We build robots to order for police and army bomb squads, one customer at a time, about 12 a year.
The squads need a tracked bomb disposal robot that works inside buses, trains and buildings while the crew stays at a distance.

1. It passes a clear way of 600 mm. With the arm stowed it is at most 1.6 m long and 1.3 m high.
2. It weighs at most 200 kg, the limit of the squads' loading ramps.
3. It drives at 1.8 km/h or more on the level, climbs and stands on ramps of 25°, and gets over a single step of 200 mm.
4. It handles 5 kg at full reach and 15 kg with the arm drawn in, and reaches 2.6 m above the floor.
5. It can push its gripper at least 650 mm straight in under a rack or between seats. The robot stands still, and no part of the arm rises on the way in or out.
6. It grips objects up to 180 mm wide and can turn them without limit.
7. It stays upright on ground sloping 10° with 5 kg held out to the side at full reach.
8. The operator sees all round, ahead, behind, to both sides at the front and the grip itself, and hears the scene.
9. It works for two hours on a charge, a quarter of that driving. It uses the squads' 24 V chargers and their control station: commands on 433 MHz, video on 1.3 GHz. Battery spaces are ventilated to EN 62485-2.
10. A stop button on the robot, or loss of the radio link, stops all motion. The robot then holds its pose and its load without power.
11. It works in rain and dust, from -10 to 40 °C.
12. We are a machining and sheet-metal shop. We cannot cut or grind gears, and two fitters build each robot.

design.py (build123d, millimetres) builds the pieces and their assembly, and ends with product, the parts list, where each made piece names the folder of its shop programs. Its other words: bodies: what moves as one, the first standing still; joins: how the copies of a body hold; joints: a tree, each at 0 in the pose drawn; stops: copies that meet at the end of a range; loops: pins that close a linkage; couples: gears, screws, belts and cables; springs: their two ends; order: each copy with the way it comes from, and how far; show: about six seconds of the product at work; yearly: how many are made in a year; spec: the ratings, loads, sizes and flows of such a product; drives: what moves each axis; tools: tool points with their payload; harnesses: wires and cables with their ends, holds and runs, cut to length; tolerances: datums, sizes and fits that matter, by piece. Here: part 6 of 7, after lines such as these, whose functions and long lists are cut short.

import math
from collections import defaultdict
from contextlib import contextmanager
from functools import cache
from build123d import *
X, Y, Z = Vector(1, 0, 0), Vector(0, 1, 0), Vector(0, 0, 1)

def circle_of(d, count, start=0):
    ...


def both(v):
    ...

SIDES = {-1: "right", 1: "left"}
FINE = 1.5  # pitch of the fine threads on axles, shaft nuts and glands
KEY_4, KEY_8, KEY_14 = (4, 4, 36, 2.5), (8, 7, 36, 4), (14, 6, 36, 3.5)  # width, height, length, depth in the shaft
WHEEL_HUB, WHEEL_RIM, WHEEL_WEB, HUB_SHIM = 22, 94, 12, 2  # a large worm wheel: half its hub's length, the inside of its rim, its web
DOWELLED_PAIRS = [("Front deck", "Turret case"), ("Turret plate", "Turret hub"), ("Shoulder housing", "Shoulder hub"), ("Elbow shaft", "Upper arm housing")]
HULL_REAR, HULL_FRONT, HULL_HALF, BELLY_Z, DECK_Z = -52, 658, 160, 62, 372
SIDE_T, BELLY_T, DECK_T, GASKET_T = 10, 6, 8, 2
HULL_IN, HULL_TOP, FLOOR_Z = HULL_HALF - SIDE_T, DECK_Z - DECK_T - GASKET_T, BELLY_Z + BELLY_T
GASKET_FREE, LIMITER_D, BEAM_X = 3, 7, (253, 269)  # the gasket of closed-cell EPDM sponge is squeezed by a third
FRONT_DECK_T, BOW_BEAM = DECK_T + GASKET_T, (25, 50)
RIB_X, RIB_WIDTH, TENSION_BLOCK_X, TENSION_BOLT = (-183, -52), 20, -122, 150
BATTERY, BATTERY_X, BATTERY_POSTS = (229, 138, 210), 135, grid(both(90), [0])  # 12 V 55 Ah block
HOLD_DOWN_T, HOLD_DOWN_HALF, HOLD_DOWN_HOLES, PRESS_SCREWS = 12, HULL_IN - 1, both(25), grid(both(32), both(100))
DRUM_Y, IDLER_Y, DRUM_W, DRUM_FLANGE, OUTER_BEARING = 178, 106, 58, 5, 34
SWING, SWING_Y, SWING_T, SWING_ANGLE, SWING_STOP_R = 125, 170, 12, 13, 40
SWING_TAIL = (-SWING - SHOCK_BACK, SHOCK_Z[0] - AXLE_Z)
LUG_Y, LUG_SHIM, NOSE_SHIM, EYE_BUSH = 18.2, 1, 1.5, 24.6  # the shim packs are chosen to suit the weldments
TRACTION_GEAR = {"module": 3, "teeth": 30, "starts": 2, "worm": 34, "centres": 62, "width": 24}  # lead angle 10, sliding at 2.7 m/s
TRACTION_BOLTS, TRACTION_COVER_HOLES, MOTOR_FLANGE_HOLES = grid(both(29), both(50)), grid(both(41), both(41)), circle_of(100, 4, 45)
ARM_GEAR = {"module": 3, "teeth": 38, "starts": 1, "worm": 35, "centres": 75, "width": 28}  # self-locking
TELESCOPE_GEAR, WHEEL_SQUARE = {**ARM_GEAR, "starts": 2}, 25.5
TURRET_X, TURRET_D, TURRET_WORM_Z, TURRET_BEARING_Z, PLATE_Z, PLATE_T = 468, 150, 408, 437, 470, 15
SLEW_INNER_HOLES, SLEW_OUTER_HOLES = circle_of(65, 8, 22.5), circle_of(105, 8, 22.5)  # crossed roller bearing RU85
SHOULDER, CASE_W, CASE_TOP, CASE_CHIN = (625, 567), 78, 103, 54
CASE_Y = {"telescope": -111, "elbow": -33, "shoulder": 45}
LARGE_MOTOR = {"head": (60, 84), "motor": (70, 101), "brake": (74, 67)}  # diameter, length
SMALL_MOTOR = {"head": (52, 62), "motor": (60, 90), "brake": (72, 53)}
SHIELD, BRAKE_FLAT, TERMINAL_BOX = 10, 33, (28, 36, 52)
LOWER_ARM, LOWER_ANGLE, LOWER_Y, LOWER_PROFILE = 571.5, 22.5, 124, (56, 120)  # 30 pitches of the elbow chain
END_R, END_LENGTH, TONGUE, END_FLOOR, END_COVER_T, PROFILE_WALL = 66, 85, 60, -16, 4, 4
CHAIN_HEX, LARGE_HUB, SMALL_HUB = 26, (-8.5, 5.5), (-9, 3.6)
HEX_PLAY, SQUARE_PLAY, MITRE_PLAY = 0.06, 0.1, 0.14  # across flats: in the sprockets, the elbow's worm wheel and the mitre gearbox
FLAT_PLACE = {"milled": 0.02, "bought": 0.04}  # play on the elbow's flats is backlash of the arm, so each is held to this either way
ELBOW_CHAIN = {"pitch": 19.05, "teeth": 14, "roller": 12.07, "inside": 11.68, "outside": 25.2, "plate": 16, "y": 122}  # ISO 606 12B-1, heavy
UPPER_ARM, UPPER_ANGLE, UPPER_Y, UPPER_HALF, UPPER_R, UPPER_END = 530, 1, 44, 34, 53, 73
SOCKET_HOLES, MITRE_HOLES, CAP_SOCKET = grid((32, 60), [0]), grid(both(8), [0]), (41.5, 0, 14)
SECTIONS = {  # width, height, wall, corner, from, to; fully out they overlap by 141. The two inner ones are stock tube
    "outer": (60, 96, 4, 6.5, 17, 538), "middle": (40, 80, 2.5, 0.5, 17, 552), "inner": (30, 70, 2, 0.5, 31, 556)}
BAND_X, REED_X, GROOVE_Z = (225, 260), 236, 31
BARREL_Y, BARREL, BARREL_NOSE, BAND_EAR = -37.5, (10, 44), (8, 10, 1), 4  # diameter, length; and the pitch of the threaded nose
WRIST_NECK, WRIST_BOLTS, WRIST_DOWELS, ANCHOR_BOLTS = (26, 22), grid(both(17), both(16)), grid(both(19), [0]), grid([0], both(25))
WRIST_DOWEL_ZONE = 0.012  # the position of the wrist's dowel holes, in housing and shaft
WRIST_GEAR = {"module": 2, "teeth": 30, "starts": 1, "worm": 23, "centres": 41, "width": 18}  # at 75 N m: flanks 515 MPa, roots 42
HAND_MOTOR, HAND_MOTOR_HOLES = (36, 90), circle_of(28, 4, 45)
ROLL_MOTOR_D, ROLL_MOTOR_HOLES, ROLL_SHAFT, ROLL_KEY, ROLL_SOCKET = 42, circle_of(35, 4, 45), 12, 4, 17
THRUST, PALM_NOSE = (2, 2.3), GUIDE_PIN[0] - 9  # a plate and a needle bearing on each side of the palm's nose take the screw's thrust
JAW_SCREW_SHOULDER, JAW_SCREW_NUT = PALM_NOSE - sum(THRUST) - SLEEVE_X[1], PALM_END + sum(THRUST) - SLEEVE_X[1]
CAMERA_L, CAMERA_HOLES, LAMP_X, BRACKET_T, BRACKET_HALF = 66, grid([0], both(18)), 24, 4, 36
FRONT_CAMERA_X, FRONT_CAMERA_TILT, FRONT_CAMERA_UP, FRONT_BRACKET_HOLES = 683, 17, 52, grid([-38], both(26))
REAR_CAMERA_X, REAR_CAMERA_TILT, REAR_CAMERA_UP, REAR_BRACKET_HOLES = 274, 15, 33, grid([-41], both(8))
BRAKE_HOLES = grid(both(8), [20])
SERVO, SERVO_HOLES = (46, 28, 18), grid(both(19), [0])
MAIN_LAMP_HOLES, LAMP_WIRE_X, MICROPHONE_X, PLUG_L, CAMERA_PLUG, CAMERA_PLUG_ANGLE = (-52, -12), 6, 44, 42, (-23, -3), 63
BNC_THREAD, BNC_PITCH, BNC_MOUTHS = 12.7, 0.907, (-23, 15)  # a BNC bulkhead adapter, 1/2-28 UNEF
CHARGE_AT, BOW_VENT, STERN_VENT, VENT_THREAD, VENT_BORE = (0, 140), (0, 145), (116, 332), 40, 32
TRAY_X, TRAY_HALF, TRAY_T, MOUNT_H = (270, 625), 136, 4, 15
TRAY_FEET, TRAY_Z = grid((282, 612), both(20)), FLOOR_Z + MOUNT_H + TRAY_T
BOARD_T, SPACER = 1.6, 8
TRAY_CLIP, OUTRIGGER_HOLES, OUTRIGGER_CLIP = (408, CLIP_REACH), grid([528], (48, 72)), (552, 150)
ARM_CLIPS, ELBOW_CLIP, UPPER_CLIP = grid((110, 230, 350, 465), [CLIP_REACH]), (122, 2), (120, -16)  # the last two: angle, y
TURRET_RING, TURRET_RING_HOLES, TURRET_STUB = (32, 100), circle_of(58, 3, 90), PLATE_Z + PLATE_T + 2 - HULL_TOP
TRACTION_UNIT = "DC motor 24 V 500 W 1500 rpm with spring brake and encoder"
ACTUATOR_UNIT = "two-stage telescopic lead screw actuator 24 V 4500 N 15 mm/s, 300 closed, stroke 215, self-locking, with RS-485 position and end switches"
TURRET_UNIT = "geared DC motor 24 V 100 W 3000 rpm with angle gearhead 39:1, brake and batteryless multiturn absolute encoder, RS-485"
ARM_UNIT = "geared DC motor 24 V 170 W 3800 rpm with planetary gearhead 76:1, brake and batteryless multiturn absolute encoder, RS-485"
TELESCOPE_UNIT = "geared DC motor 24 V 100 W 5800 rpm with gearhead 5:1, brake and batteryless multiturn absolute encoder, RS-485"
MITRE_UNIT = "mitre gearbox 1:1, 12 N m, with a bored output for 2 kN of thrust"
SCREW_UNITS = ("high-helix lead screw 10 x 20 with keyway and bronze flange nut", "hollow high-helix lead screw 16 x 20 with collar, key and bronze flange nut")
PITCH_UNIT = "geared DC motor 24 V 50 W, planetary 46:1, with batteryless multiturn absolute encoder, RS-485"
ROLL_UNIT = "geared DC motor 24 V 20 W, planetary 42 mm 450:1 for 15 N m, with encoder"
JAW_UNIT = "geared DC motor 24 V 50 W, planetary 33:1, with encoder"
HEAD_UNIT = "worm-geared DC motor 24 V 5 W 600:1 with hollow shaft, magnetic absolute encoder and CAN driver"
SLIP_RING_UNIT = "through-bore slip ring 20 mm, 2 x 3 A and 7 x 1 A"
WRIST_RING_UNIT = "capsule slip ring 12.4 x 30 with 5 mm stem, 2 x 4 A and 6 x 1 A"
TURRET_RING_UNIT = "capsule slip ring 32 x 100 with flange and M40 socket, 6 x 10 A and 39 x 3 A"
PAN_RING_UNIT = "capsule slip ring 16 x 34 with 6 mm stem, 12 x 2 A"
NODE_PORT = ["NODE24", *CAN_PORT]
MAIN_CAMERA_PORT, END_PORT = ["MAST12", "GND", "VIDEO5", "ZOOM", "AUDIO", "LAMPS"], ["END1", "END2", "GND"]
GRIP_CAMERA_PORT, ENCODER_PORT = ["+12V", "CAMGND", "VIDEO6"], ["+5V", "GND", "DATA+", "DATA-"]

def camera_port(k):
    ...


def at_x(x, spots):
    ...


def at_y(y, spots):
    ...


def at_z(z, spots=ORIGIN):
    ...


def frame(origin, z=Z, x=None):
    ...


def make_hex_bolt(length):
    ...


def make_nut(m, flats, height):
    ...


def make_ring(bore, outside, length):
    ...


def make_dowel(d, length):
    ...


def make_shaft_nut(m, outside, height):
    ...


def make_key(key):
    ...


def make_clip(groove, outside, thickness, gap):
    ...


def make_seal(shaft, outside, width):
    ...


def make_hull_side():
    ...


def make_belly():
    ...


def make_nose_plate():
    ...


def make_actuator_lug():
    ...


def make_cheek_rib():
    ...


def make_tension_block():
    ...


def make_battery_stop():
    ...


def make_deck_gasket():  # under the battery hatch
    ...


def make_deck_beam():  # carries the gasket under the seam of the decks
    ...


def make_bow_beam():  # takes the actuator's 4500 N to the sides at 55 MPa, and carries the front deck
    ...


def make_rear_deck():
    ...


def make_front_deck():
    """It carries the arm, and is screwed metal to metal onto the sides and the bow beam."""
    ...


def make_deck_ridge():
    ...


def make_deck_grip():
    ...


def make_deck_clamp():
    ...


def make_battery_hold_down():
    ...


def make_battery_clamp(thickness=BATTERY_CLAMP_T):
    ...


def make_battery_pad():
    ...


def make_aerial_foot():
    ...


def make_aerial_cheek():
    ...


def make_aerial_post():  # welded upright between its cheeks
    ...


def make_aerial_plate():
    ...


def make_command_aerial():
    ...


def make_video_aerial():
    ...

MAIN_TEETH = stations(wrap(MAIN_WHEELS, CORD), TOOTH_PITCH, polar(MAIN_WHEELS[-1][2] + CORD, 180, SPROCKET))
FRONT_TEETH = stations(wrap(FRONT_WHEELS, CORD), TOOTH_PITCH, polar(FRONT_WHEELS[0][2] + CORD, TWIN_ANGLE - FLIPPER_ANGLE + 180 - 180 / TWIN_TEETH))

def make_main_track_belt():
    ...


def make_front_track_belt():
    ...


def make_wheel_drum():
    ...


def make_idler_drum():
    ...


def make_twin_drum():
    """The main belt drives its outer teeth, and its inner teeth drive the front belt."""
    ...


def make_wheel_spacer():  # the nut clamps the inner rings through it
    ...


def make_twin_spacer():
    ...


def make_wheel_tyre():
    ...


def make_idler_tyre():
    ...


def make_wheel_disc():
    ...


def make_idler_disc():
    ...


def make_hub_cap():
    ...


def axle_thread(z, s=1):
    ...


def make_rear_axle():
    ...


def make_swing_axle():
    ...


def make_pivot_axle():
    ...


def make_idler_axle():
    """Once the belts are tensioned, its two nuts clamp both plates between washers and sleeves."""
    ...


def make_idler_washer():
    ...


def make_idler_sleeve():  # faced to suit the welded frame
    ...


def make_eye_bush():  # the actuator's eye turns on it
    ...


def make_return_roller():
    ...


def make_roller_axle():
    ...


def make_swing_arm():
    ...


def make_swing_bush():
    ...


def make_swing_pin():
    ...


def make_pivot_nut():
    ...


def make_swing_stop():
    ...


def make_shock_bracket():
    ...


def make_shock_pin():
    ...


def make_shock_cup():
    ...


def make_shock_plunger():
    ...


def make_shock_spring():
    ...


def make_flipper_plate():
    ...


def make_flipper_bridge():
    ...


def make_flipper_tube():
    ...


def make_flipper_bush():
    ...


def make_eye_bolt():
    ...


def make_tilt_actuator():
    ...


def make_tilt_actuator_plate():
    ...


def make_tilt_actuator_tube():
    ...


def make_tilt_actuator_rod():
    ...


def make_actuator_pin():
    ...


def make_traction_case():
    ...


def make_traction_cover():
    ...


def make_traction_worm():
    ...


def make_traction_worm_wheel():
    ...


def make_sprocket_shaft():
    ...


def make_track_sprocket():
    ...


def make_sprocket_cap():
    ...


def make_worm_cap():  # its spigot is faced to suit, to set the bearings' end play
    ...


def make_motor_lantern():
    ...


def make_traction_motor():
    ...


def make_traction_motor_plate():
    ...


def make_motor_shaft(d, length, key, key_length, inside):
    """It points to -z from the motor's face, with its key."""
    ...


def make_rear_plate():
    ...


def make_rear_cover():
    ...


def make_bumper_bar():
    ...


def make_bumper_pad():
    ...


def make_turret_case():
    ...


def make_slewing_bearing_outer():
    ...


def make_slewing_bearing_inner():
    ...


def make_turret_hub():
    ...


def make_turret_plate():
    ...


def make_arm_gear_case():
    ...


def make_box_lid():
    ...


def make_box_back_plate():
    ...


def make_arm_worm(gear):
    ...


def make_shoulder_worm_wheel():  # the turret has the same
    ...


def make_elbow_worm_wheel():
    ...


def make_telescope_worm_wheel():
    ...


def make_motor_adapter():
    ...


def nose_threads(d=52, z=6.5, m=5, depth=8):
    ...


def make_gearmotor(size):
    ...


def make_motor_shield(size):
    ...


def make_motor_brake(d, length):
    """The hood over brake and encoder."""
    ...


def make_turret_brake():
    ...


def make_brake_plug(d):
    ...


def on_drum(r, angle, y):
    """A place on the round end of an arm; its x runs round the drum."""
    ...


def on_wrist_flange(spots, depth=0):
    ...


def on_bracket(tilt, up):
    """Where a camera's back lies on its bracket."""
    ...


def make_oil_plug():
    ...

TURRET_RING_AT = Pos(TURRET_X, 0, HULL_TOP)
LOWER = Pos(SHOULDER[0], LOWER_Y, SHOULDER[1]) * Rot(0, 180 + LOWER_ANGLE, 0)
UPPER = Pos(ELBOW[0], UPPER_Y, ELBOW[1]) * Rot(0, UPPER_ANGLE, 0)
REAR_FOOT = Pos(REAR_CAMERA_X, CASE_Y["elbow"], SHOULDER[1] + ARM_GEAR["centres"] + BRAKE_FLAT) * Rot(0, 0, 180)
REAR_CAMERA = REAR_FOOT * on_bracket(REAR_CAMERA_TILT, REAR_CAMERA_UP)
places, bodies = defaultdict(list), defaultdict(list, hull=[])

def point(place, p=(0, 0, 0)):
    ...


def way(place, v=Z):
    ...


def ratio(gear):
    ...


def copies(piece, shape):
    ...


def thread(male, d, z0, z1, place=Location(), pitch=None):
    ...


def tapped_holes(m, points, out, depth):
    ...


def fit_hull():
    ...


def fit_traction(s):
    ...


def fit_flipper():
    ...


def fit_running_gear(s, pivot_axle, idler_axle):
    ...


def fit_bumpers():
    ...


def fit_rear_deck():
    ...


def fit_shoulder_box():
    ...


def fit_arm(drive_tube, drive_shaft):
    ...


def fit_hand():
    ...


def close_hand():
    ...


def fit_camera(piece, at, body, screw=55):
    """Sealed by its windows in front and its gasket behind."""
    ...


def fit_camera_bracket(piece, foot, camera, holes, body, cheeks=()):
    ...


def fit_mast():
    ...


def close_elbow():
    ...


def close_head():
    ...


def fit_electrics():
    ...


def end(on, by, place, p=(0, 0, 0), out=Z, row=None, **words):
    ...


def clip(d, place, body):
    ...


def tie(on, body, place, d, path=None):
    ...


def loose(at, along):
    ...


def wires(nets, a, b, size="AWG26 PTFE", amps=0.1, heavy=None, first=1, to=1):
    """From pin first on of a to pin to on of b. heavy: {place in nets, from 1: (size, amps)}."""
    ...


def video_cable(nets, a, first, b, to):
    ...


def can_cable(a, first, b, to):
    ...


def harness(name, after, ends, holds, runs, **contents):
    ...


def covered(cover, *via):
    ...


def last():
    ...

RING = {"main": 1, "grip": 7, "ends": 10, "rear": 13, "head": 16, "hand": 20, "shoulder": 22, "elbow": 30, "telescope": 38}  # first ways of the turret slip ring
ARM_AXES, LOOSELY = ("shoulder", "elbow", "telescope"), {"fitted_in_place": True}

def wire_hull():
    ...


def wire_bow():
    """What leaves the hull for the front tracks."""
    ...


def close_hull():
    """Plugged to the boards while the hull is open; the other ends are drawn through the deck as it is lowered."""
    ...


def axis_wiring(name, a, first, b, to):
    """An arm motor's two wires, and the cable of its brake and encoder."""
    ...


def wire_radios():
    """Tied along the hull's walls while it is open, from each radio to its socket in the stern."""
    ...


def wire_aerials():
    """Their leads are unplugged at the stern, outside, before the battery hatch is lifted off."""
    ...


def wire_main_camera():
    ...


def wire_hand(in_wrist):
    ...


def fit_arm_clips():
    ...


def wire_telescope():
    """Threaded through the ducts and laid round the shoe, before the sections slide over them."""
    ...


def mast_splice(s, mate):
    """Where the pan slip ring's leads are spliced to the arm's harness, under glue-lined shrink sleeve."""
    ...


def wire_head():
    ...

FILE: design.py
def wire_arm(clips):
    top, up, wide = PLATE_Z + PLATE_T, lambda *p: point(UPPER, p), SECTIONS["outer"][0] / 2
    holds = {**clips, "bracket": tie("Box lid-1", "turret", frame((SHOULDER[0] - 60, -14, SHOULDER[1] + CASE_TOP + 12), Z, Y), 2.3),
             "motors": loose((TURRET_X - 4, 0, top + 42), (-0.26, 0, 0.97)),
             "below": clip(7, LOWER * Pos(LOWER_ARM, 0, 0) * Rot(0, 180, 0) * on_drum(END_R, *ELBOW_CLIP) * Rot(0, 0, 180), "shoulder"),
             "above": clip(7, UPPER * on_drum(UPPER_R, *UPPER_CLIP), "elbow"), "mast": loose(up(0, -31, UPPER_R + 9), way(UPPER, X)),
             "side": tie("Upper arm housing-1", "elbow", UPPER * frame((62, -UPPER_HALF, 43), -Y), 5.6), "switches": loose(up(84, -41, 43), way(UPPER, X)),
             **{f"far{k}": tie("Outer section-1", "elbow", UPPER * frame((x, wide, 14), Y), 2.3, [[0, 5, 0], [0, 0, 80]]) for k, x in enumerate((150, 310), 1)}}
    ends = {"ring": end("Turret ring rotor-1", "lead", TURRET_RING_AT, (0, 0, TURRET_STUB)), "pan": mast_splice(-1, "Mast.b"),
            "rear": end("Camera module-5", "JST XH 3", REAR_CAMERA, (0, 0, 20), -Z, X, **LOOSELY),
            "cap": end("Panel socket-3", "push-pull 8", places["Round plug"][2], (0, 0, PLUG_L), drawn="Round plug-3", **LOOSELY),
            **{f"end{k}": end(f"Barrel switch-{k}", "lead", at, (0, 0, -BARREL[1]), -Z) for k, at in enumerate(places["Barrel switch"], 1)},
            "end3": end("End switch-1", "lead", places["End switch"][0], (-15, -3.5, 0), -X)}
    runs = [covered("braid", "ring", "motors"),
            ["motors", [470, 6, 600], [490, 6, 690], [548, 8, 692], "bracket", [530, -36, 692], [400, -33, 700], point(REAR_CAMERA, (0, 0, -40)), "rear"],
            covered("sleeve", "motors", [450, 90, 540], [490, 158, 502], "outrigger", [622, 162, 550], "arm1", "arm2", "arm3", "arm4", point(LOWER, (500, 33, -52)), "below",
                    up(-68, 90, -25), up(-45, 35, -58), up(-62, -22, -18), "above", "mast"),
            covered("sleeve", "mast", "side", "switches", up(116, -46, 22), "cap"), covered("sleeve", "mast", "pan"),
            *[covered("sleeve", "switches", up(135, -35, z), f"end{k}") for k, z in enumerate(both(GROOVE_Z), 1)],
            covered("sleeve", "mast", up(45, 0, 66), up(80, 36, 50), "far1", up(242, 37, 14), "far2", "end3")]
    rows = (wires(NODE_PORT[:2], "ring", "cap", "AWG20 PTFE", 2.9, first=RING["hand"]) + wires(NODE_PORT[:2], "ring", "pan", "AWG24 PTFE", 0.5, first=RING["head"])
            + wires(MAIN_CAMERA_PORT[3:], "ring", "pan", amps=0.5, first=4, to=8))
    rows += [[net, a, b, f"AWG26 PTFE {colour}", 0.01] for net, a, b, colour in (
        ("END1", f"ring.{RING['ends']}", "end1.1", "white"), ("END LINK", "end1.2", "end2.1", "grey"), ("END2", f"ring.{RING['ends'] + 1}", "end3.1", "violet"),
        *[("GND", f"ring.{RING['ends'] + 2}", f"end{k}.2", "black") for k in (2, 3)])]
    screened = (video_cable(camera_port(4), "ring", RING["rear"], "rear", 1) + video_cable(GRIP_CAMERA_PORT, "ring", RING["grip"], "cap", 5)
                + video_cable(MAIN_CAMERA_PORT[:3], "ring", RING["main"], "pan", 5) + can_cable("ring", RING["head"] + 2, "cap", 3) + can_cable("cap", 3, "pan", 3))
    for name, box in zip(ARM_AXES, ("Arm terminal box-1", "Arm terminal box-2", "Telescope terminal box-1")):
        at = places[box[:-2]][int(box[-1]) - 1]
        ends[name] = end(box, "screw", at, (BRAKE_FLAT + TERMINAL_BOX[0], 0, -20), X, Z, pitch=1)
        runs.append(covered("sleeve", "motors", point(at, (100, 0, -55)), name))
        power, signals = axis_wiring(name, "ring", RING[name], name, 1)
        rows, screened = rows + power, screened + signals
    harness("Arm", last(), ends, holds, runs, wires=rows, cables=screened)


def fit_robot():
    fit_hull()
    for s in SIDES:
        fit_traction(s)
    fit_bumpers()
    axles = fit_flipper()
    for s in SIDES:
        fit_running_gear(s, *axles)
    fit_electrics()
    clip(15, Pos(*TRAY_CLIP, TRAY_Z) * Rot(0, 0, 180), "hull")
    wire_radios()
    wire_hull()
    wire_bow()
    close_hull()
    fit_arm(*fit_shoulder_box())
    fit_camera_bracket("Rear camera bracket", REAR_FOOT, REAR_CAMERA, REAR_BRACKET_HOLES, "turret")
    clips = fit_arm_clips()
    wire_hand(fit_hand())
    fit_mast()
    wire_main_camera()
    close_elbow()
    wire_telescope()
    wire_head()
    wire_arm(clips)
    fit_camera("Camera case", REAR_CAMERA, "turret", 50)
    close_hand()
    close_head()
    fit_rear_deck()
    wire_aerials()


fit_robot()


# ---------------------------------------------------------------- the list of pieces

ALU = "aluminium 6061-T6"
HARD_ALU = "aluminium 7075-T6"
SHEET = "aluminium 5052-H32"
PROFILE = "aluminium 6063-T6"
INOX = "stainless steel 304"
C45 = "steel C45"
ALLOY = "alloy steel 42CrMo4"
BRONZE = "phosphor bronze"
ACETAL = "acetal (POM)"
BLUE, BLACK, GREY = "#0b66ad paint", "#1e2023 paint", "#4d4a48 anodised"


def made(folder, material, finish, **words):
    return {"folder": folder, "material": material, "finish": finish, **words}


def bought(name, finish=None, **words):
    return {"bought": name, **({"finish": finish} if finish else {}), **words}


def bought_worm(gear):
    return bought("worm of a matched set, {centres} centres, module {module}, {starts} start, case-hardened and ground".format(**gear), "steel", material="steel")


def bought_wheel(gear, bore, bronze="CuAl10Fe5Ni5"):
    return bought(f"throated {bronze} worm wheel of a matched set, {gear['centres']} centres, {ratio(gear):g}:1, bore {bore}", "bronze", material="bronze")


def bought_belt(teeth):
    return bought(f"endless timing belt with steel cords, pitch 20, {len(teeth)} teeth, 60 wide, with vulcanised cleats", "#3a3836 rubber", material="rubber NR")


PIECES = {
    "Tension bolt": bought("ISO4017 M8x150"),
    "Hex bolt M8x25": bought("ISO4017 M8x25", "stainless steel"),
    "Nut M6": bought("ISO4032 M6", "stainless steel"),
    "Nut M8": bought("ISO4032 M8"),
    "Thin nut M6": bought("ISO4035 M6"),
    "Thin nut M12": bought("ISO4035 M12"),
    "Thin nut M16": bought("ISO4035 M16x1.5"),
    "Washer M4": bought("heavy washer DIN7349 4.3x12x1.6", "stainless steel"),
    "Washer M8": bought("ISO7089 M8", "stainless steel"),
    "Support ring": bought("support ring DIN988 S 20x28x2", "steel"),
    "Shim pack 6": bought("shim rings DIN988 6x12, a pack of about 1", "stainless steel"),
    "Shim pack 10": bought("shim rings DIN988 10x16, a pack of about 1", "stainless steel"),
    "Shim pack 25": bought("shim rings DIN988 25x35, a pack of about 1.5", "stainless steel"),
    "Shim pack 45": bought("shim rings DIN988 45x55, a pack of about 2", "steel"),
    "Gasket limiter": bought("distance ring 5.3x7x2", "stainless steel"),
    "Thrust plate": bought("thrust plate CP 2 6 14", "steel"),
    "Thrust bearing": bought("needle thrust bearing AX 6 14", "steel"),
    "Switch magnet": bought("NdFeB disc magnet 8x2", "nickel", material="steel"),
    "Dowel 4x16": bought("ISO2338 4x16"),
    "Dowel 6x12": bought("ISO2338 6x12"),
    "Dowel 8x16": bought("ISO2338 8x16"),
    "Dowel 10x20": bought("ISO2338 10x20"),
    "Shaft nut KM5": bought("slotted shaft nut KM5 M25x1.5", "steel", threads=[thread(False, 25, 0, 7)]),
    "Shaft nut KM9": bought("slotted shaft nut KM9 M45x1.5", "steel", threads=[thread(False, 45, 0, 10)]),
    "Key 4x4x36": bought("parallel key DIN6885 A 4x4x36", "steel"),
    "Key 8x7x36": bought("parallel key DIN6885 A 8x7x36", "steel"),
    "Key 14x6x36": bought("parallel key DIN6885-3 A 14x6x36", "steel"),
    "E-clip 5": bought("DIN6799 5"),
    "E-clip 8": bought("DIN6799 8"),
    "Circlip 12": bought("circlip DIN471 12x1", "spring steel", flexible=True),
    "Circlip 25": bought("circlip DIN471 25x1.2", "spring steel", flexible=True),
    "Shaft seal 20": bought("shaft seal 20x35x7 NBR", "rubber NBR"),
    "Shaft seal 25": bought("shaft seal 25x37x7 NBR", "rubber NBR"),
    "Shaft seal 90": bought("shaft seal G 90x98x4 NBR", "rubber NBR"),
    "Shaft seal 95": bought("shaft seal 95x120x12 NBR", "rubber NBR"),
    "Hull side": made("hull_side", SHEET, BLUE),
    "Belly": made("belly", SHEET, BLUE),
    "Nose plate": made("nose_plate", SHEET, BLUE),
    "Actuator lug": made("actuator_lug", SHEET, BLUE),
    "Cheek rib": made("cheek_rib", SHEET, BLUE),
    "Tension block": made("tension_block", ALU, BLUE),
    "Battery stop": made("battery_stop", ALU, BLUE),
    "Deck gasket": made("deck_gasket", "foam", "black rubber"),
    "Deck beam": made("deck_beam", ALU, BLUE),
    "Bow beam": made("bow_beam", ALU, BLUE),
    "Rear deck": made("rear_deck", SHEET, BLUE),
    "Front deck": made("front_deck", SHEET, BLUE),
    "Deck ridge": made("deck_ridge", ALU, BLUE),
    "Deck grip": made("deck_grip", SHEET, BLUE),
    "Deck clamp": made("deck_clamp", ALU, BLUE),
    "Battery hold-down": made("battery_hold_down", SHEET, "aluminium"),
    "Battery clamp": made("battery_clamp", SHEET, "aluminium"),
    "Battery pad": made("battery_pad", "rubber EPDM", "black rubber"),
    "Aerial foot": made("aerial_foot", INOX, "stainless steel"),
    "Aerial cheek": made("aerial_cheek", INOX, "stainless steel"),
    "Aerial post": made("aerial_post", INOX, "stainless steel"),
    "Aerial plate": made("aerial_plate", INOX, "stainless steel"),
    "Command aerial": bought("whip aerial 433 MHz on spring foot, M12 stud", "black rubber", grams=70, threads=[thread(True, 12, 0, -11)]),
    "Video aerial": bought("whip aerial 1.3 GHz, M12 stud", "black rubber", grams=40, threads=[thread(True, 12, 0, -11)]),
    "Main track belt": bought_belt(MAIN_TEETH),
    "Front track belt": bought_belt(FRONT_TEETH),
    "Wheel drum": made("wheel_drum", ALU, GREY),
    "Idler drum": made("idler_drum", ALU, GREY),
    "Twin drum": made("twin_drum", ALU, GREY),
    "Wheel spacer": made("wheel_spacer", C45, "steel"),
    "Twin spacer": made("twin_spacer", C45, "steel"),
    "Wheel tyre": made("wheel_tyre", "rubber NR", "#3a3836 rubber"),
    "Idler tyre": made("idler_tyre", "rubber NR", "#3a3836 rubber"),
    "Wheel disc": made("wheel_disc", ALU, BLUE),
    "Idler disc": made("idler_disc", ALU, BLUE),
    "Hub cap": made("hub_cap", ALU, "aluminium"),
    "Rear axle": made("rear_axle", C45, "zinc steel", threads=[axle_thread(DRUM_Y - HULL_HALF), thread(True, 16, -9, -20)]),
    "Swing axle": made("swing_axle", C45, "zinc steel", threads=[axle_thread(2)]),
    "Pivot axle": made("pivot_axle", ALLOY, "zinc steel", threads=[axle_thread(DRUM_Y, s) for s in SIDES]),
    "Idler axle": made("idler_axle", C45, "zinc steel", threads=[axle_thread(IDLER_Y, s) for s in SIDES]),
    "Idler washer": made("idler_washer", C45, "zinc steel"),
    "Idler sleeve": made("idler_sleeve", ALU, BLUE),
    "Eye bush": made("eye_bush", BRONZE, "bronze"),
    "Return roller": made("return_roller", ALU, "#1e2023 anodised"),
    "Roller axle": made("roller_axle", C45, "zinc steel", threads=[thread(True, 12, -9, -18)]),
    "Swing arm": made("swing_arm", HARD_ALU, BLACK, threads=tapped_holes(10, at_y(SWING_T / 2, [SWING_TAIL]), Y, SWING_T)),
    "Swing bush": made("swing_bush", BRONZE, "bronze"),
    "Swing pin": made("swing_pin", C45, "zinc steel", threads=[thread(True, 12, -9, -18), thread(True, 12, 19.7, 32)]),
    "Pivot nut": made("pivot_nut", INOX, "stainless steel", threads=[thread(False, 12, 0, 19)]),
    "Swing stop": made("swing_stop", C45, "zinc steel", threads=[thread(True, 12, -9, -18)]),
    "Shock bracket": made("shock_bracket", ALU, BLUE, threads=[thread(False, 10, 0, 16)]),
    "Shock pin": made("shock_pin", INOX, "stainless steel", threads=[thread(True, 10, -3, -12)]),
    "Shock cup": made("shock_cup", ALU, BLUE),
    "Shock plunger": made("shock_plunger", HARD_ALU, "aluminium"),
    "Shock spring": made("shock_spring", "spring steel", "blackened steel"),
    "Flipper plate": made("flipper_plate", SHEET, BLUE),
    "Flipper bridge": made("flipper_bridge", SHEET, BLUE),
    "Flipper tube": made("flipper_tube", ALU, BLUE),
    "Flipper bush": made("flipper_bush", BRONZE, "bronze"),
    "Eye bolt": bought("lifting eye bolt DIN580 M8", BLUE, material="steel", threads=[thread(True, 8, 0, -13)]),
    "Tilt actuator": bought(ACTUATOR_UNIT, "black plastic", grams=4200),
    "Tilt actuator plate": bought(ACTUATOR_UNIT, "aluminium", grams=3),
    "Tilt actuator tube": bought(ACTUATOR_UNIT, "chrome", grams=350),
    "Tilt actuator rod": bought(ACTUATOR_UNIT, "chrome", grams=400),
    "Actuator pin": made("actuator_pin", ALLOY, "zinc steel"),
    "Traction case": made("traction_case", ALU, BLACK),
    "Traction cover": made("traction_cover", ALU, BLACK),
    "Drain plug": bought("screw plug DIN908 M12x1.5 with seal", "zinc steel", threads=[thread(True, 12, 0, -9, pitch=FINE)]),
    "Filler plug": bought("filler plug with breather M12x1.5", "zinc steel", threads=[thread(True, 12, 0, -9, pitch=FINE)]),
    "Traction worm": bought_worm(TRACTION_GEAR),
    "Traction worm wheel": bought_wheel(TRACTION_GEAR, 25, "CuSn12Ni"),
    "Sprocket shaft": made("sprocket_shaft", ALLOY, "steel"),
    "Track sprocket": made("track_sprocket", HARD_ALU, "#5d5651 anodised"),
    "Sprocket cap": made("sprocket_cap", HARD_ALU, "#77706b anodised"),
    "Worm cap": made("worm_cap", ALU, BLACK),
    "Motor lantern": made("motor_lantern", ALU, BLACK),
    "Traction motor": bought(TRACTION_UNIT, "#26282b paint", grams=9200, threads=tapped_holes(6, at_z(0, MOTOR_FLANGE_HOLES), -Z, 14)),
    "Traction motor plate": bought(TRACTION_UNIT, "aluminium", grams=7),
    "Traction motor shaft": bought(TRACTION_UNIT, "steel", grams=85),
    "Rear plate": made("rear_plate", SHEET, BLACK),
    "Rear cover": made("rear_cover", "PA12", "black plastic"),
    "Bumper bar": made("bumper_bar", ALU, BLUE),
    "Bumper pad": made("bumper_pad", "rubber NR", "black rubber"),
    "Turret case": made("turret_case", ALU, BLACK),
    "Slewing bearing outer": bought("crossed roller bearing RU85 55x120x15", "steel", grams=620),
    "Slewing bearing inner": bought("crossed roller bearing RU85 55x120x15", "steel", grams=380, threads=tapped_holes(5, at_z(15, SLEW_INNER_HOLES), Z, 15)),
    "Turret hub": made("turret_hub", C45, "blackened steel", threads=[thread(True, 45, -22, -33)]),
    "Turret plate": made("turret_plate", ALU, BLACK),
    "Arm gear case": made("arm_gear_case", ALU, BLACK),
    "Box lid": made("box_lid", ALU, BLACK),
    "Box back plate": made("box_back_plate", SHEET, BLACK),
    "Arm worm": bought_worm(ARM_GEAR),
    "Telescope worm": bought_worm(TELESCOPE_GEAR),
    "Shoulder worm wheel": bought_wheel(ARM_GEAR, 45),
    "Elbow worm wheel": bought_wheel(ARM_GEAR, "square"),
    "Telescope worm wheel": bought_wheel(TELESCOPE_GEAR, 12),
    "Motor adapter": made("motor_adapter", ALU, "aluminium"),
    "Arm gearmotor": bought(ARM_UNIT, "#26282b paint", grams=3000, threads=nose_threads()),
    "Telescope gearmotor": bought(TELESCOPE_UNIT, "#26282b paint", grams=1700, threads=nose_threads()),
    "Arm motor shield": bought(ARM_UNIT, "aluminium", grams=70),
    "Telescope motor shield": bought(TELESCOPE_UNIT, "aluminium", grams=50),
    "Arm motor brake": bought(ARM_UNIT, "aluminium", grams=520, threads=tapped_holes(4, at_x(-BRAKE_FLAT, BRAKE_HOLES), -X, 8)),
    "Telescope motor brake": bought(TELESCOPE_UNIT, "aluminium", grams=400),
    "Turret motor brake": bought(TURRET_UNIT, "aluminium", grams=420),
    "Arm brake plug": bought(ARM_UNIT, "black plastic", grams=6),
    "Telescope brake plug": bought(TELESCOPE_UNIT, "black plastic", grams=8),
    "Arm terminal box": bought(ARM_UNIT, "#a9b4bd plastic", grams=70),
    "Telescope terminal box": bought(TELESCOPE_UNIT, "#a9b4bd plastic", grams=70),
    "Turret terminal box": bought(TURRET_UNIT, "#a9b4bd plastic", grams=70),
    "Arm motor shaft": bought(ARM_UNIT, "steel", grams=57),
    "Telescope motor shaft": bought(TELESCOPE_UNIT, "steel", grams=57),
    "Turret motor shaft": bought(TURRET_UNIT, "steel", grams=57),
    "Turret gearhead": bought(TURRET_UNIT, "aluminium", grams=850, threads=nose_threads()),
    "Turret motor": bought(TURRET_UNIT, "#26282b paint", grams=1600),
    "Shoulder cover": made("shoulder_cover", ALU, BLACK),
    "Box cover": made("box_cover", ALU, BLACK),
    "Cover hub": made("cover_hub", ALU, BLACK),
    "Grease lid": made("grease_lid", ALU, BLACK),
    "Shoulder partition": made("shoulder_partition", ALU, "aluminium"),
    "Elbow partition": made("elbow_partition", ALU, "aluminium"),
    "Elbow thrust ring": made("elbow_thrust_ring", INOX, "stainless steel"),
    "Shoulder hub": made("shoulder_hub", ALLOY, "blackened steel", threads=[thread(True, 45, -44, -55)]),
    "Elbow drive tube": made("elbow_drive_tube", ALLOY, "steel", threads=[thread(True, 25, -34, -42)]),
    "Telescope drive shaft": made("telescope_drive_shaft", C45, "steel"),
    "Tube bush": made("tube_bush", BRONZE, "bronze"),
    "Shaft bush": made("shaft_bush", BRONZE, "bronze"),
    "Elbow sprocket": made("elbow_sprocket", ALLOY, "blackened steel"),
    "Telescope sprocket": made("telescope_sprocket", C45, "blackened steel"),
    "Elbow chain": bought("heavy roller chain 12BH-1, pre-stretched, 67 links, closed by a chain turnbuckle M10 (left and right anchors 10.9, lock nuts)", "blackened steel", grams=1990),
    "Telescope chain": bought("roller chain 05B-1, 166 links with joining link", "blackened steel", grams=240),
    "Chain hatch": made("chain_hatch", SHEET, "aluminium"),
    "Shoulder housing": made("shoulder_housing", ALU, BLACK),
    "Elbow housing": made("elbow_housing", ALU, BLACK),
    "Chain cover": made("chain_cover", SHEET, BLACK),
    "Lower arm profile": made("lower_arm_profile", PROFILE, "aluminium"),
    "Bearing retainer": made("bearing_retainer", C45, "blackened steel"),
    "Elbow shaft": made("elbow_shaft", ALLOY, "blackened steel", threads=[thread(True, 45, 25, 35.5)]),
    "Mitre shaft": made("mitre_shaft", C45, "steel"),
    "Upper arm housing": made("upper_arm_housing", ALU, BLACK),
    "Elbow cap": made("elbow_cap", ALU, BLACK, threads=[thread(False, 12, 0, -6, frame(CAP_SOCKET, X), FINE)]),
    "Outer section": made("outer_section", PROFILE, "#e4e4e0 anodised"),
    "Middle section": made("middle_section", PROFILE, "aluminium"),
    "Inner section": made("inner_section", PROFILE, "aluminium"),
    "Middle slide pad": made("middle_slide_pad", ACETAL, "white plastic"),
    "Inner slide pad": made("inner_slide_pad", ACETAL, "white plastic"),
    "Middle slide button": made("middle_slide_button", ACETAL, "white plastic"),
    "Inner slide button": made("inner_slide_button", ACETAL, "white plastic"),
    "Slide disc": made("slide_disc", ACETAL, "black plastic"),
    "Stop plate": made("stop_plate", SHEET, "aluminium"),
    "Middle felt wiper": bought("self-adhesive wool felt strip 10 x 6", "grey felt", material="felt"),
    "Inner felt wiper": bought("self-adhesive wool felt strip 10 x 3", "grey felt", material="felt"),
    "Middle yoke": made("middle_yoke", ALU, "aluminium"),
    "Inner yoke": made("inner_yoke", ALU, "aluminium"),
    "Wrist anchor": made("wrist_anchor", ALU, "aluminium"),
    "Mitre gearbox": bought(MITRE_UNIT, "zinc steel", grams=170, threads=tapped_holes(5, [(-20, 0, x) for x, _ in MITRE_HOLES], -X, 10)),
    "Mitre input": bought(MITRE_UNIT, "steel", grams=14),
    "Mitre output": bought(MITRE_UNIT, "steel", grams=18),
    "First screw": bought(SCREW_UNITS[0], "steel", grams=220),
    "First nut": bought(SCREW_UNITS[0], "bronze", grams=95),
    "Second screw": bought(SCREW_UNITS[1], "steel", grams=310),
    "Second nut": bought(SCREW_UNITS[1], "bronze", grams=50),
    "Screw keeper": made("screw_keeper", BRONZE, "bronze"),
    "Cable divider": made("cable_divider", INOX, "stainless steel"),
    "Fixed cable duct": made("fixed_cable_duct", "brass C260", "brass"),
    "Sliding cable duct": made("sliding_cable_duct", INOX, "stainless steel"),
    "Cable shoe": made("cable_shoe", INOX, "stainless steel"),
    "Screw guard": made("screw_guard", PROFILE, "aluminium"),
    "Arm band": made("arm_band", ALU, "#a39a8a anodised"),
    "Arm catch": made("arm_catch", SHEET, "aluminium"),
    "Nose guard": made("nose_guard", "PA12", "black plastic"),
    "End switch": bought("reed switch 24 V 0.5 A, normally closed, for profile grooves, with leads", "black plastic", grams=8),
    "Barrel switch": bought("reed switch 24 V 0.5 A, normally closed, 1 mT, barrel with nose M8x1, with leads", "black plastic", grams=10, threads=[thread(True, BARREL_NOSE[0], 0, BARREL_NOSE[1], pitch=BARREL_NOSE[2])]),
    "Barrel switch nut": bought("sensor lock nut M8x1", "brass", material="brass", threads=[thread(False, BARREL_NOSE[0], 0, 4, pitch=BARREL_NOSE[2])]),
    "Wrist housing": made("wrist_housing", ALU, BLACK),
    "Plug shim": bought("laminated peel shim strip 50 x 9, layers of 0.05", "stainless steel", material="steel"),
    "Wrist plug": made("wrist_plug", INOX, "stainless steel"),
    "Key 8x7x28": bought("parallel key DIN6885 A 8x7x28", "steel"),
    "Wrist shaft": made("wrist_shaft", ALLOY, "blackened steel", threads=[thread(True, 25, 29, 37)]),
    "Wrist worm wheel": bought_wheel(WRIST_GEAR, 25),
    "Wrist worm": bought_worm(WRIST_GEAR),
    "Wrist gear case": made("wrist_gear_case", ALU, BLACK),
    "Wrist worm cap": made("wrist_worm_cap", ALU, BLACK),
    "Wrist motor adapter": made("wrist_motor_adapter", ALU, "aluminium"),
    "Pitch gearmotor": bought(PITCH_UNIT, "#26282b paint", grams=420, threads=nose_threads(HAND_MOTOR[0], 5.5, 4, 7)),
    "Roll gearmotor": bought(ROLL_UNIT, "#26282b paint", grams=680, threads=tapped_holes(4, at_z(0, ROLL_MOTOR_HOLES), -Z, 10)),
    "Jaw gearmotor": bought(JAW_UNIT, "#26282b paint", grams=420, threads=tapped_holes(3, at_z(0, HAND_MOTOR_HOLES), -Z, 8)),
    "Pitch motor shaft": bought(PITCH_UNIT, "steel", grams=16),
    "Roll motor shaft": bought(ROLL_UNIT, "steel", grams=16),
    "Jaw motor shaft": bought(JAW_UNIT, "steel", grams=16),
    "Wrist box": made("wrist_box", ALU, BLACK),
    "Wrist lid": made("wrist_lid", SHEET, BLACK),
    "Roll bulkhead": made("roll_bulkhead", ALU, "aluminium"),
    "Slip ring stator": bought(SLIP_RING_UNIT, "black plastic", grams=45),
    "Slip ring rotor": bought(SLIP_RING_UNIT, "aluminium", grams=20),
    "Wrist ring stator": bought(WRIST_RING_UNIT, "black plastic", grams=7),
    "Wrist ring rotor": bought(WRIST_RING_UNIT, "steel", grams=3),
    "Ring strap": made("ring_strap", INOX, "stainless steel"),
    "Roll spindle": made("roll_spindle", ALLOY, "zinc steel"),
    "Roll retainer": made("roll_retainer", INOX, "stainless steel"),
    "Roll spacer": made("roll_spacer", ALU, "aluminium"),
    "Gripper sleeve": made("gripper_sleeve", ALU, BLACK),
    "Gripper palm": made("gripper_palm", ALU, BLACK),
    "Jaw screw": made("jaw_screw", ALLOY, "steel", threads=[thread(True, 10, 25, JAW_SCREW_SHOULDER - 0.3), thread(True, 6, JAW_SCREW_NUT + 1, JAW_SCREW_NUT + 10)]),
    "Crosshead": made("crosshead", BRONZE, "bronze", threads=[thread(False, 10, -8, 8, frame((0, 0, 0), X))]),
    "Crank link": made("crank_link", INOX, "stainless steel"),
    "Guide link": made("guide_link", INOX, "stainless steel"),
    "Link pin": made("link_pin", ALLOY, "zinc steel"),
    "Jaw": made("jaw", ALU, "aluminium"),
    "Jaw pad": made("jaw_pad", "rubber NBR", "black rubber"),
    "Camera case": made("camera_case", ALU, "#dcdcd8 paint"),
    "Track camera case": made("camera_case", ALU, BLUE),
    "Camera module": bought("colour camera module with two LED lamps, 12 V 4 W", "#20242a plastic", grams=60),
    "Lens window": bought("glass window 21.8 x 2", "clear", material="glass"),
    "Lamp window": bought("glass window 17.8 x 2", "clear", material="glass"),
    "Camera gasket": made("camera_gasket", "rubber EPDM", "black rubber"),
    "Camera saddle": made("camera_saddle", ALU, BLACK),
    "Front camera bracket": made("front_camera_bracket", INOX, "stainless steel", threads=[thread(False, 12, 0, -BRACKET_T, on_bracket(FRONT_CAMERA_TILT, FRONT_CAMERA_UP), FINE)]),
    "Camera cheek": made("camera_cheek", INOX, "stainless steel"),
    "Rear camera bracket": made("rear_camera_bracket", INOX, "stainless steel", threads=[thread(False, 12, 0, -BRACKET_T, on_bracket(REAR_CAMERA_TILT, REAR_CAMERA_UP), FINE)]),
    "Mast rail": made("mast_rail", HARD_ALU, BLACK),
    "Mast strut": made("mast_strut", ALU, BLACK),
    "Mast post": made("mast_post", ALU, BLACK),
    "Head hub": made("head_hub", ALLOY, "zinc steel"),
    "Bearing plate": made("bearing_plate", INOX, BLACK),
    "Head case": made("head_case", ALU, BLACK),
    "Head lid": made("head_lid", SHEET, BLACK),
    "Head gearmotor": bought(HEAD_UNIT, "black plastic", grams=120, threads=tapped_holes(3, at_z(0, SERVO_HOLES), -Z, 9)),
    "Head motor shaft": bought(HEAD_UNIT, "steel", grams=7),
    "Camera neck": made("camera_neck", ALU, BLACK),
    "Main camera case": made("main_camera_case", PROFILE, "#dcdcd8 paint"),
    "Camera bezel": made("camera_bezel", ALU, "#dcdcd8 paint"),
    "Camera window": bought("glass window 40 x 3", "clear", material="glass", grams=9),
    "Camera back": made("camera_back", ALU, "#dcdcd8 paint"),
    "Zoom camera": bought("colour zoom camera block 12 V 3 W with autofocus, VISCA serial control", "#20242a plastic", grams=190),
    "Lamp barrel": made("lamp_barrel", ALU, "#dcdcd8 paint"),
    "LED lamp": bought("LED spot lamp 12 V 3 W, 22 x 22", "clear", material="glass", grams=18),
    "Microphone": bought("microphone with preamplifier and foam windshield, 12 V, line output", "#8a6a4c plastic", grams=15),
    "Panel socket": bought("round panel socket M12, 8 poles", "nickel", material="brass", grams=15, threads=[thread(True, 12, 0, -8, pitch=FINE)]),
    "Round plug": bought("round push-pull plug, 8 poles", "nickel", material="brass", grams=30),
    "Battery": bought("sealed lead-acid battery 12 V 55 Ah, M6 terminals", "#55595e plastic", grams=17000, threads=tapped_holes(6, at_z(BATTERY[2] + 5, BATTERY_POSTS), Z, 10)),
    "Traction controller": bought("two-channel DC motor controller 24 V 2 x 60 A with CAN, encoder inputs and brake outputs", "aluminium", grams=900),
    "Contactor": bought("DC contactor 24 V 120 A with coil diode", "black plastic", grams=420),
    "Fuse block": bought("fuse block 32 V: slow main fuse 70 A, three of 15 A and one of 4 A, with minus bar", "black plastic", grams=260),
    "Command radio": bought("radio modem 433 MHz 12 V 2 W", "aluminium", grams=180),
    "Video radio": bought("video transmitter 1.3 GHz 12 V 6 W", "aluminium", grams=180),
    "Stop button": bought("latching emergency stop button 22 mm, 24 V 3 A", "#b3202c plastic", grams=45, threads=[thread(True, 22, 0, -18)]),
    "Button nut": bought("ring nut M22x1.5", "black plastic", threads=[thread(False, 22, 0, 5)]),
    "Main switch": bought("sealed toggle switch M12, 24 V 15 A", "nickel", material="brass", grams=30, threads=[thread(True, 12, -FRONT_DECK_T, 7)]),
    "Gland M12": bought("GLAND M12"),
    "Signal gland": bought("GLAND M12"),
    "Gland M20": bought("cable gland M20x1.5 for 7 to 13 mm", "black plastic", threads=[thread(True, 20, 0, -8)]),
    "Charge socket": bought("sealed panel socket M20 with cap, 2 poles 20 A", "black plastic", grams=35, threads=[thread(True, 20, 0, -8)]),
    "Turret ring stator": bought(TURRET_RING_UNIT, "aluminium", grams=230),
    "Turret ring rotor": bought(TURRET_RING_UNIT, "black plastic", grams=60),
    "Pan ring stator": bought(PAN_RING_UNIT, "black plastic", grams=12),
    "Pan ring rotor": bought(PAN_RING_UNIT, "steel", grams=8),
    "Hull vent": bought("hooded enclosure vent M40x1.5", "black plastic", grams=25, threads=[thread(True, VENT_THREAD, 0, -14)]),
    "Head vent": bought("membrane vent M12x1.5, IP68", "stainless steel", grams=9, threads=[thread(True, 12, 0, -10, pitch=FINE)]),
    "Vent nut": bought("gland lock nut M40x1.5", "black plastic", threads=[thread(False, VENT_THREAD, 0, 6)]),
    "Aerial socket": bought("sealed BNC bulkhead adapter 50 ohm, IP67", "nickel", material="brass", grams=18, threads=[thread(True, BNC_THREAD, 0, -11, pitch=BNC_PITCH)]),
    "Aerial socket nut": bought("BNC lock nut 1/2-28 UNEF", "nickel", material="brass", threads=[thread(False, BNC_THREAD, 0, 3, pitch=BNC_PITCH)]),
    "Tray stud": made("tray_stud", INOX, "stainless steel", threads=[thread(True, 6, -1.6, -7)]),
    "Tray mount": bought("rubber mount 20 x 15, M6 stud and M6 socket", "rubber NR", grams=15, threads=[thread(True, 6, 0, -6), thread(False, 6, MOUNT_H, MOUNT_H - 8)]),
    "Board spacer": bought("hexagon spacer M3 x 8, male-female", "nylon", threads=[thread(True, 3, 0, -5), thread(False, 3, SPACER, SPACER - 6)]),
    "Electronics tray": made("electronics_tray", SHEET, "aluminium"),
    "Drive board": made("drive_board", "FR4", "green plastic"),
    "Control board": made("control_board", "FR4", "green plastic"),
    "Hand board": made("hand_board", "FR4", "green plastic"),
    "Cable outrigger": made("cable_outrigger", SHEET, BLACK),
    "Cable clip 4": bought("cable P-clip 4 mm, nylon", "black plastic"),
    "Cable clip 7": bought("cable P-clip 7 mm, nylon", "black plastic"),
    "Cable clip 15": bought("cable P-clip 15 mm, nylon", "black plastic"),
    "Tie base": bought("self-adhesive cable tie mount 16 x 16", "black plastic"),
    "Cable bush": bought("cable strain relief grommet 9 x 4.5, EPDM", "rubber EPDM"),
    "Turret bush": bought("slit cable strain relief grommet 33 x 13, EPDM", "rubber EPDM"),
    "Bearing RB5013 inner": bought("sealed crossed roller bearing RB5013 50x80x13", "steel", grams=110),
    "Bearing RB5013 outer": bought("sealed crossed roller bearing RB5013 50x80x13", "steel", grams=160),
    "Bearing 6001 inner": bought("ball bearing 6001-2RS C3 12x28x8", "steel", grams=8),
    "Bearing 6001 outer": bought("ball bearing 6001-2RS C3 12x28x8", "steel", grams=14),
    "Bearing 6004 inner": bought("ball bearing 6004-2RS C3 20x42x12", "steel", grams=26),
    "Bearing 6004 outer": bought("ball bearing 6004-2RS C3 20x42x12", "steel", grams=43),
    "Bearing 6005 inner": bought("ball bearing 6005-2RS 25x47x12", "steel"),
    "Bearing 6005 outer": bought("ball bearing 6005-2RS 25x47x12", "steel"),
    "Bearing 7002 inner": bought("angular contact ball bearing 7002 15x32x9", "steel", grams=11),
    "Bearing 7002 outer": bought("angular contact ball bearing 7002 15x32x9", "steel", grams=19),
    "Bearing 32004 inner": bought("taper roller bearing 32004 20x42x15", "steel", grams=55),
    "Bearing 32004 outer": bought("taper roller bearing 32004 20x42x15", "steel", grams=45),
    "Bearing 32009 inner": bought("taper roller bearing 32009 45x75x20", "steel", grams=200),
    "Bearing 32009 outer": bought("taper roller bearing 32009 45x75x20", "steel", grams=140),
    "Button screw M3x6": bought("ISO7380 M3x6", "stainless steel"),
    "Button screw M3x8": bought("ISO7380 M3x8", "stainless steel"),
    "Button screw M3x10": bought("ISO7380 M3x10", "stainless steel"),
    "Button screw M3x20": bought("ISO7380 M3x20", "stainless steel"),
    "Button screw M4x5": bought("ISO7380 M4x5", "stainless steel"),
    "Button screw M4x6": bought("ISO7380 M4x6", "stainless steel"),
    "Button screw M4x8": bought("ISO7380 M4x8", "stainless steel"),
    "Button screw M4x10": bought("ISO7380 M4x10", "stainless steel"),
    "Button screw M4x12": bought("ISO7380 M4x12", "stainless steel"),
    "Button screw M4x14": bought("ISO7380 M4x14", "stainless steel"),
    "Button screw M4x16": bought("ISO7380 M4x16", "stainless steel"),
    "Button screw M4x20": bought("ISO7380 M4x20", "stainless steel"),
    "Button screw M4x30": bought("ISO7380 M4x30", "stainless steel"),
    "Button screw M5x12": bought("ISO7380 M5x12", "stainless steel"),
    "Button screw M5x16": bought("ISO7380 M5x16", "stainless steel"),
    "Button screw M5x25": bought("ISO7380 M5x25", "stainless steel"),
    "Button screw M5x30": bought("ISO7380 M5x30", "stainless steel"),
    "Button screw M6x10": bought("ISO7380 M6x10", "stainless steel"),
    "Button screw M6x12": bought("ISO7380 M6x12", "stainless steel"),
    "Button screw M6x16": bought("ISO7380 M6x16", "stainless steel"),
    "Button screw M6x20": bought("ISO7380 M6x20", "stainless steel"),
    "Button screw M6x30": bought("ISO7380 M6x30", "stainless steel"),
    "Button screw M8x12": bought("ISO7380 M8x12", "stainless steel"),
    "Cap screw M3x8": bought("ISO4762 M3x8", "stainless steel"),
    "Cap screw M3x10": bought("ISO4762 M3x10", "stainless steel"),
    "Cap screw M3x12": bought("ISO4762 M3x12", "stainless steel"),
    "Cap screw M4x8": bought("ISO4762 M4x8", "stainless steel"),
    "Cap screw M4x10": bought("ISO4762 M4x10", "stainless steel"),
    "Cap screw M4x12": bought("ISO4762 M4x12", "stainless steel"),
    "Cap screw M4x16": bought("ISO4762 M4x16", "stainless steel"),
    "Cap screw M4x25": bought("ISO4762 M4x25", "stainless steel"),
    "Cap screw M4x50": bought("ISO4762 M4x50", "stainless steel"),
    "Cap screw M4x55": bought("ISO4762 M4x55", "stainless steel"),
    "Cap screw M5x12": bought("ISO4762 M5x12", "stainless steel"),
    "Cap screw M5x16": bought("ISO4762 M5x16", "stainless steel"),
    "Cap screw M5x20": bought("ISO4762 M5x20", "stainless steel"),
    "Cap screw M5x25": bought("ISO4762 M5x25", "stainless steel"),
    "Cap screw M5x40": bought("ISO4762 M5x40", "stainless steel"),
    "Cap screw M5x50": bought("ISO4762 M5x50", "stainless steel"),
    "Cap screw M6x10": bought("ISO4762 M6x10", "stainless steel"),
    "Cap screw M6x20": bought("ISO4762 M6x20", "stainless steel"),
    "Cap screw M6x25": bought("ISO4762 M6x25", "stainless steel"),
    "Cap screw M6x30": bought("ISO4762 M6x30", "stainless steel"),
    "Cap screw M6x50": bought("ISO4762 M6x50", "stainless steel"),
    "Cap screw M6x60": bought("ISO4762 M6x60", "stainless steel"),
    "Cap screw M8x20": bought("ISO4762 M8x20", "stainless steel"),
    "Cap screw M8x25": bought("ISO4762 M8x25", "stainless steel"),
    "Set screw M5x10": bought("ISO4026 M5x10", "stainless steel"),
    "Set screw M5x16": bought("ISO4026 M5x16", "stainless steel"),
    "Set screw M6x6": bought("ISO4026 M6x6", "stainless steel"),
    "Set screw M6x16": bought("ISO4026 M6x16", "stainless steel"),
    "Set screw M6x30": bought("ISO4026 M6x30", "stainless steel"),
    "Set screw M6x40": bought("ISO4026 M6x40", "stainless steel"),
    "Sunk screw M4x12": bought("ISO10642 M4x12", "stainless steel"),

    "Sunk screw M5x25": bought("ISO10642 M5x25", "stainless steel"),
}


def close_flats(kind, across_flats, count, z, start=0):
    return [{"at": p, "place": FLAT_PLACE[kind]} for p in at_z(z, circle_of(across_flats, count, start))]


def sprocket_flats(origin_y):
    return close_flats("milled", CHAIN_HEX - HEX_PLAY, 6, ELBOW_CHAIN["y"] - origin_y, 30)


def wrist_dowel_holes(points):
    return {"features": [{"at": p, "size": "H7", "position": WRIST_DOWEL_ZONE} for p in points]}


TOLERANCES = {
    "Elbow worm wheel": {"features": close_flats("bought", WHEEL_SQUARE, 4, 0)},  # it is ordered with its square broached to this
    "Elbow drive tube": {"features": close_flats("milled", WHEEL_SQUARE - SQUARE_PLAY, 4, 0) + sprocket_flats(CASE_Y["elbow"])},
    "Elbow shaft": {"features": sprocket_flats(UPPER_Y + UPPER_HALF)},
    "Wrist housing": wrist_dowel_holes(at_y(UPPER_HALF - 3, WRIST_DOWELS)),
    "Wrist shaft": wrist_dowel_holes(on_wrist_flange(WRIST_DOWELS, 3)),
    "together": DOWELLED_PAIRS,
}

if __name__ == "__main__":
    assembly = Compound(children=[
        *copies("Tension bolt", make_hex_bolt(TENSION_BOLT)),  # Tension bolt
        *copies("Hex bolt M8x25", make_hex_bolt(25)),  # Hex bolt M8x25
        *copies("Nut M6", make_nut(6, 10, 5.2)),  # Nut M6
        *copies("Nut M8", make_nut(8, 13, 6.8)),  # Nut M8
        *copies("Thin nut M6", make_nut(6, 10, 3.2)),  # Thin nut M6
        *copies("Thin nut M12", make_nut(12, 18, 6)),  # Thin nut M12
        *copies("Thin nut M16", make_nut(16, 24, 8)),  # Thin nut M16
        *copies("Washer M4", make_ring(4.3, 12, 1.6)),  # Washer M4
        *copies("Washer M8", make_ring(8.4, 16, 1.6)),  # Washer M8
        *copies("Support ring", make_ring(20.1, 28, 2)),  # Support ring
        *copies("Shim pack 6", make_ring(6.1, 12, HULL_IN - HOLD_DOWN_HALF)),  # Shim pack 6
        *copies("Shim pack 10", make_ring(10.1, 16, LUG_SHIM)),  # Shim pack 10
        *copies("Shim pack 25", make_ring(25.1, 35, NOSE_SHIM)),  # Shim pack 25
        *copies("Shim pack 45", make_ring(45.1, 55, HUB_SHIM)),  # Shim pack 45
        *copies("Gasket limiter", make_ring(5.3, LIMITER_D, GASKET_T)),  # Gasket limiter
        *copies("Thrust plate", make_ring(6, 14, THRUST[0])),  # Thrust plate
        *copies("Thrust bearing", make_ring(6.1, 14, THRUST[1])),  # Thrust bearing
        *copies("Switch magnet", make_ring(0, 8, 2)),  # Switch magnet
        *copies("Dowel 4x16", make_dowel(4, 16)),  # Dowel 4x16
        *copies("Dowel 6x12", make_dowel(6, 12)),  # Dowel 6x12
        *copies("Dowel 8x16", make_dowel(8, 16)),  # Dowel 8x16
        *copies("Dowel 10x20", make_dowel(10, 20)),  # Dowel 10x20
        *copies("Shaft nut KM5", make_shaft_nut(25, 38, 7)),  # Shaft nut KM5
        *copies("Shaft nut KM9", make_shaft_nut(45, 65, 10)),  # Shaft nut KM9
        *copies("Key 4x4x36", make_key(KEY_4)),  # Key 4x4x36
        *copies("Key 8x7x36", make_key(KEY_8)),  # Key 8x7x36
        *copies("Key 14x6x36", make_key(KEY_14)),  # Key 14x6x36
        *copies("E-clip 5", make_clip(5, 11, 0.7, 4.1)),  # E-clip 5
        *copies("E-clip 8", make_clip(8, 16, 1, 6.5)),  # E-clip 8
        *copies("Circlip 12", make_clip(11.5, 16, 1, 2)),  # Circlip 12
        *copies("Circlip 25", make_clip(23.9, 31, 1.2, 3)),  # Circlip 25
        *copies("Shaft seal 20", make_seal(20, 35, 7)),  # Shaft seal 20
        *copies("Shaft seal 25", make_seal(25, 37, 7)),  # Shaft seal 25
        *copies("Shaft seal 90", make_seal(90, 98, 4)),  # Shaft seal 90
        *copies("Shaft seal 95", make_seal(95, 120, 12)),  # Shaft seal 95
        *copies("Hull side", make_hull_side()),  # Hull side
        *copies("Belly", make_belly()),  # Belly
        *copies("Nose plate", make_nose_plate()),  # Nose plate
        *copies("Actuator lug", make_actuator_lug()),  # Actuator lug
        *copies("Cheek rib", make_cheek_rib()),  # Cheek rib
        *copies("Tension block", make_tension_block()),  # Tension block
        *copies("Battery stop", make_battery_stop()),  # Battery stop
        *copies("Deck gasket", make_deck_gasket()),  # Deck gasket
        *copies("Deck beam", make_deck_beam()),  # Deck beam
        *copies("Bow beam", make_bow_beam()),  # Bow beam
        *copies("Rear deck", make_rear_deck()),  # Rear deck
        *copies("Front deck", make_front_deck()),  # Front deck
        *copies("Deck ridge", make_deck_ridge()),  # Deck ridge
        *copies("Deck grip", make_deck_grip()),  # Deck grip
        *copies("Deck clamp", make_deck_clamp()),  # Deck clamp
        *copies("Battery hold-down", make_battery_hold_down()),  # Battery hold-down
        *copies("Battery clamp", make_battery_clamp()),  # Battery clamp
        *copies("Battery pad", make_battery_pad()),  # Battery pad
        *copies("Aerial foot", make_aerial_foot()),  # Aerial foot
        *copies("Aerial cheek", make_aerial_cheek()),  # Aerial cheek
        *copies("Aerial post", make_aerial_post()),  # Aerial post
        *copies("Aerial plate", make_aerial_plate()),  # Aerial plate
        *copies("Command aerial", make_command_aerial()),  # Command aerial
        *copies("Video aerial", make_video_aerial()),  # Video aerial
        *copies("Main track belt", make_main_track_belt()),  # Main track belt
        *copies("Front track belt", make_front_track_belt()),  # Front track belt
        *copies("Wheel drum", make_wheel_drum()),  # Wheel drum
        *copies("Idler drum", make_idler_drum()),  # Idler drum
        *copies("Twin drum", make_twin_drum()),  # Twin drum
        *copies("Wheel spacer", make_wheel_spacer()),  # Wheel spacer
        *copies("Twin spacer", make_twin_spacer()),  # Twin spacer
        *copies("Wheel tyre", make_wheel_tyre()),  # Wheel tyre
        *copies("Idler tyre", make_idler_tyre()),  # Idler tyre
        *copies("Wheel disc", make_wheel_disc()),  # Wheel disc
        *copies("Idler disc", make_idler_disc()),  # Idler disc
        *copies("Hub cap", make_hub_cap()),  # Hub cap
        *copies("Rear axle", make_rear_axle()),  # Rear axle
        *copies("Swing axle", make_swing_axle()),  # Swing axle
        *copies("Pivot axle", make_pivot_axle()),  # Pivot axle
        *copies("Idler axle", make_idler_axle()),  # Idler axle
        *copies("Idler washer", make_idler_washer()),  # Idler washer
        *copies("Idler sleeve", make_idler_sleeve()),  # Idler sleeve
        *copies("Eye bush", make_eye_bush()),  # Eye bush
        *copies("Return roller", make_return_roller()),  # Return roller
        *copies("Roller axle", make_roller_axle()),  # Roller axle
        *copies("Swing arm", make_swing_arm()),  # Swing arm
        *copies("Swing bush", make_swing_bush()),  # Swing bush
        *copies("Swing pin", make_swing_pin()),  # Swing pin
        *copies("Pivot nut", make_pivot_nut()),  # Pivot nut
        *copies("Swing stop", make_swing_stop()),  # Swing stop
        *copies("Shock bracket", make_shock_bracket()),  # Shock bracket
        *copies("Shock pin", make_shock_pin()),  # Shock pin
        *copies("Shock cup", make_shock_cup()),  # Shock cup
        *copies("Shock plunger", make_shock_plunger()),  # Shock plunger
        *copies("Shock spring", make_shock_spring()),  # Shock spring
        *copies("Flipper plate", make_flipper_plate()),  # Flipper plate
        *copies("Flipper bridge", make_flipper_bridge()),  # Flipper bridge
        *copies("Flipper tube", make_flipper_tube()),  # Flipper tube
        *copies("Flipper bush", make_flipper_bush()),  # Flipper bush
        *copies("Eye bolt", make_eye_bolt()),  # Eye bolt
        *copies("Tilt actuator", make_tilt_actuator()),  # Tilt actuator
        *copies("Tilt actuator plate", make_tilt_actuator_plate()),  # Tilt actuator plate
        *copies("Tilt actuator tube", make_tilt_actuator_tube()),  # Tilt actuator tube
        *copies("Tilt actuator rod", make_tilt_actuator_rod()),  # Tilt actuator rod
        *copies("Actuator pin", make_actuator_pin()),  # Actuator pin
        *copies("Traction case", make_traction_case()),  # Traction case
        *copies("Traction cover", make_traction_cover()),  # Traction cover
        *copies("Drain plug", make_oil_plug()),  # Drain plug
        *copies("Filler plug", make_oil_plug()),  # Filler plug
        *copies("Traction worm", make_traction_worm()),  # Traction worm
        *copies("Traction worm wheel", make_traction_worm_wheel()),  # Traction worm wheel
        *copies("Sprocket shaft", make_sprocket_shaft()),  # Sprocket shaft
        *copies("Track sprocket", make_track_sprocket()),  # Track sprocket
        *copies("Sprocket cap", make_sprocket_cap()),  # Sprocket cap
        *copies("Worm cap", make_worm_cap()),  # Worm cap
        *copies("Motor lantern", make_motor_lantern()),  # Motor lantern
        *copies("Traction motor", make_traction_motor()),  # Traction motor
        *copies("Traction motor plate", make_traction_motor_plate()),  # Traction motor plate
        *copies("Traction motor shaft", make_motor_shaft(12, 30, 4, 20, 39.9)),  # Traction motor shaft
        *copies("Rear plate", make_rear_plate()),  # Rear plate
        *copies("Rear cover", make_rear_cover()),  # Rear cover
        *copies("Bumper bar", make_bumper_bar()),  # Bumper bar
        *copies("Bumper pad", make_bumper_pad()),  # Bumper pad
        *copies("Turret case", make_turret_case()),  # Turret case
        *copies("Slewing bearing outer", make_slewing_bearing_outer()),  # Slewing bearing outer
        *copies("Slewing bearing inner", make_slewing_bearing_inner()),  # Slewing bearing inner
        *copies("Turret hub", make_turret_hub()),  # Turret hub
        *copies("Turret plate", make_turret_plate()),  # Turret plate
        *copies("Arm gear case", make_arm_gear_case()),  # Arm gear case
        *copies("Box lid", make_box_lid()),  # Box lid
        *copies("Box back plate", make_box_back_plate()),  # Box back plate
        *copies("Arm worm", make_arm_worm(ARM_GEAR)),  # Arm worm
        *copies("Telescope worm", make_arm_worm(TELESCOPE_GEAR)),  # Telescope worm
        *copies("Shoulder worm wheel", make_shoulder_worm_wheel()),  # Shoulder worm wheel
        *copies("Elbow worm wheel", make_elbow_worm_wheel()),  # Elbow worm wheel
        *copies("Telescope worm wheel", make_telescope_worm_wheel()),  # Telescope worm wheel
        *copies("Motor adapter", make_motor_adapter()),  # Motor adapter
        *copies("Arm gearmotor", make_gearmotor(LARGE_MOTOR)),  # Arm gearmotor
        *copies("Telescope gearmotor", make_gearmotor(SMALL_MOTOR)),  # Telescope gearmotor
        *copies("Arm motor shield", make_motor_shield(LARGE_MOTOR)),  # Arm motor shield
        *copies("Telescope motor shield", make_motor_shield(SMALL_MOTOR)),  # Telescope motor shield
        *copies("Arm motor brake", make_motor_brake(*LARGE_MOTOR["brake"])),  # Arm motor brake
        *copies("Telescope motor brake", make_motor_brake(*SMALL_MOTOR["brake"])),  # Telescope motor brake
        *copies("Turret motor brake", make_turret_brake()),  # Turret motor brake
        *copies("Arm brake plug", make_brake_plug(36)),  # Arm brake plug
        *copies("Telescope brake plug", make_brake_plug(44)),  # Telescope brake plug
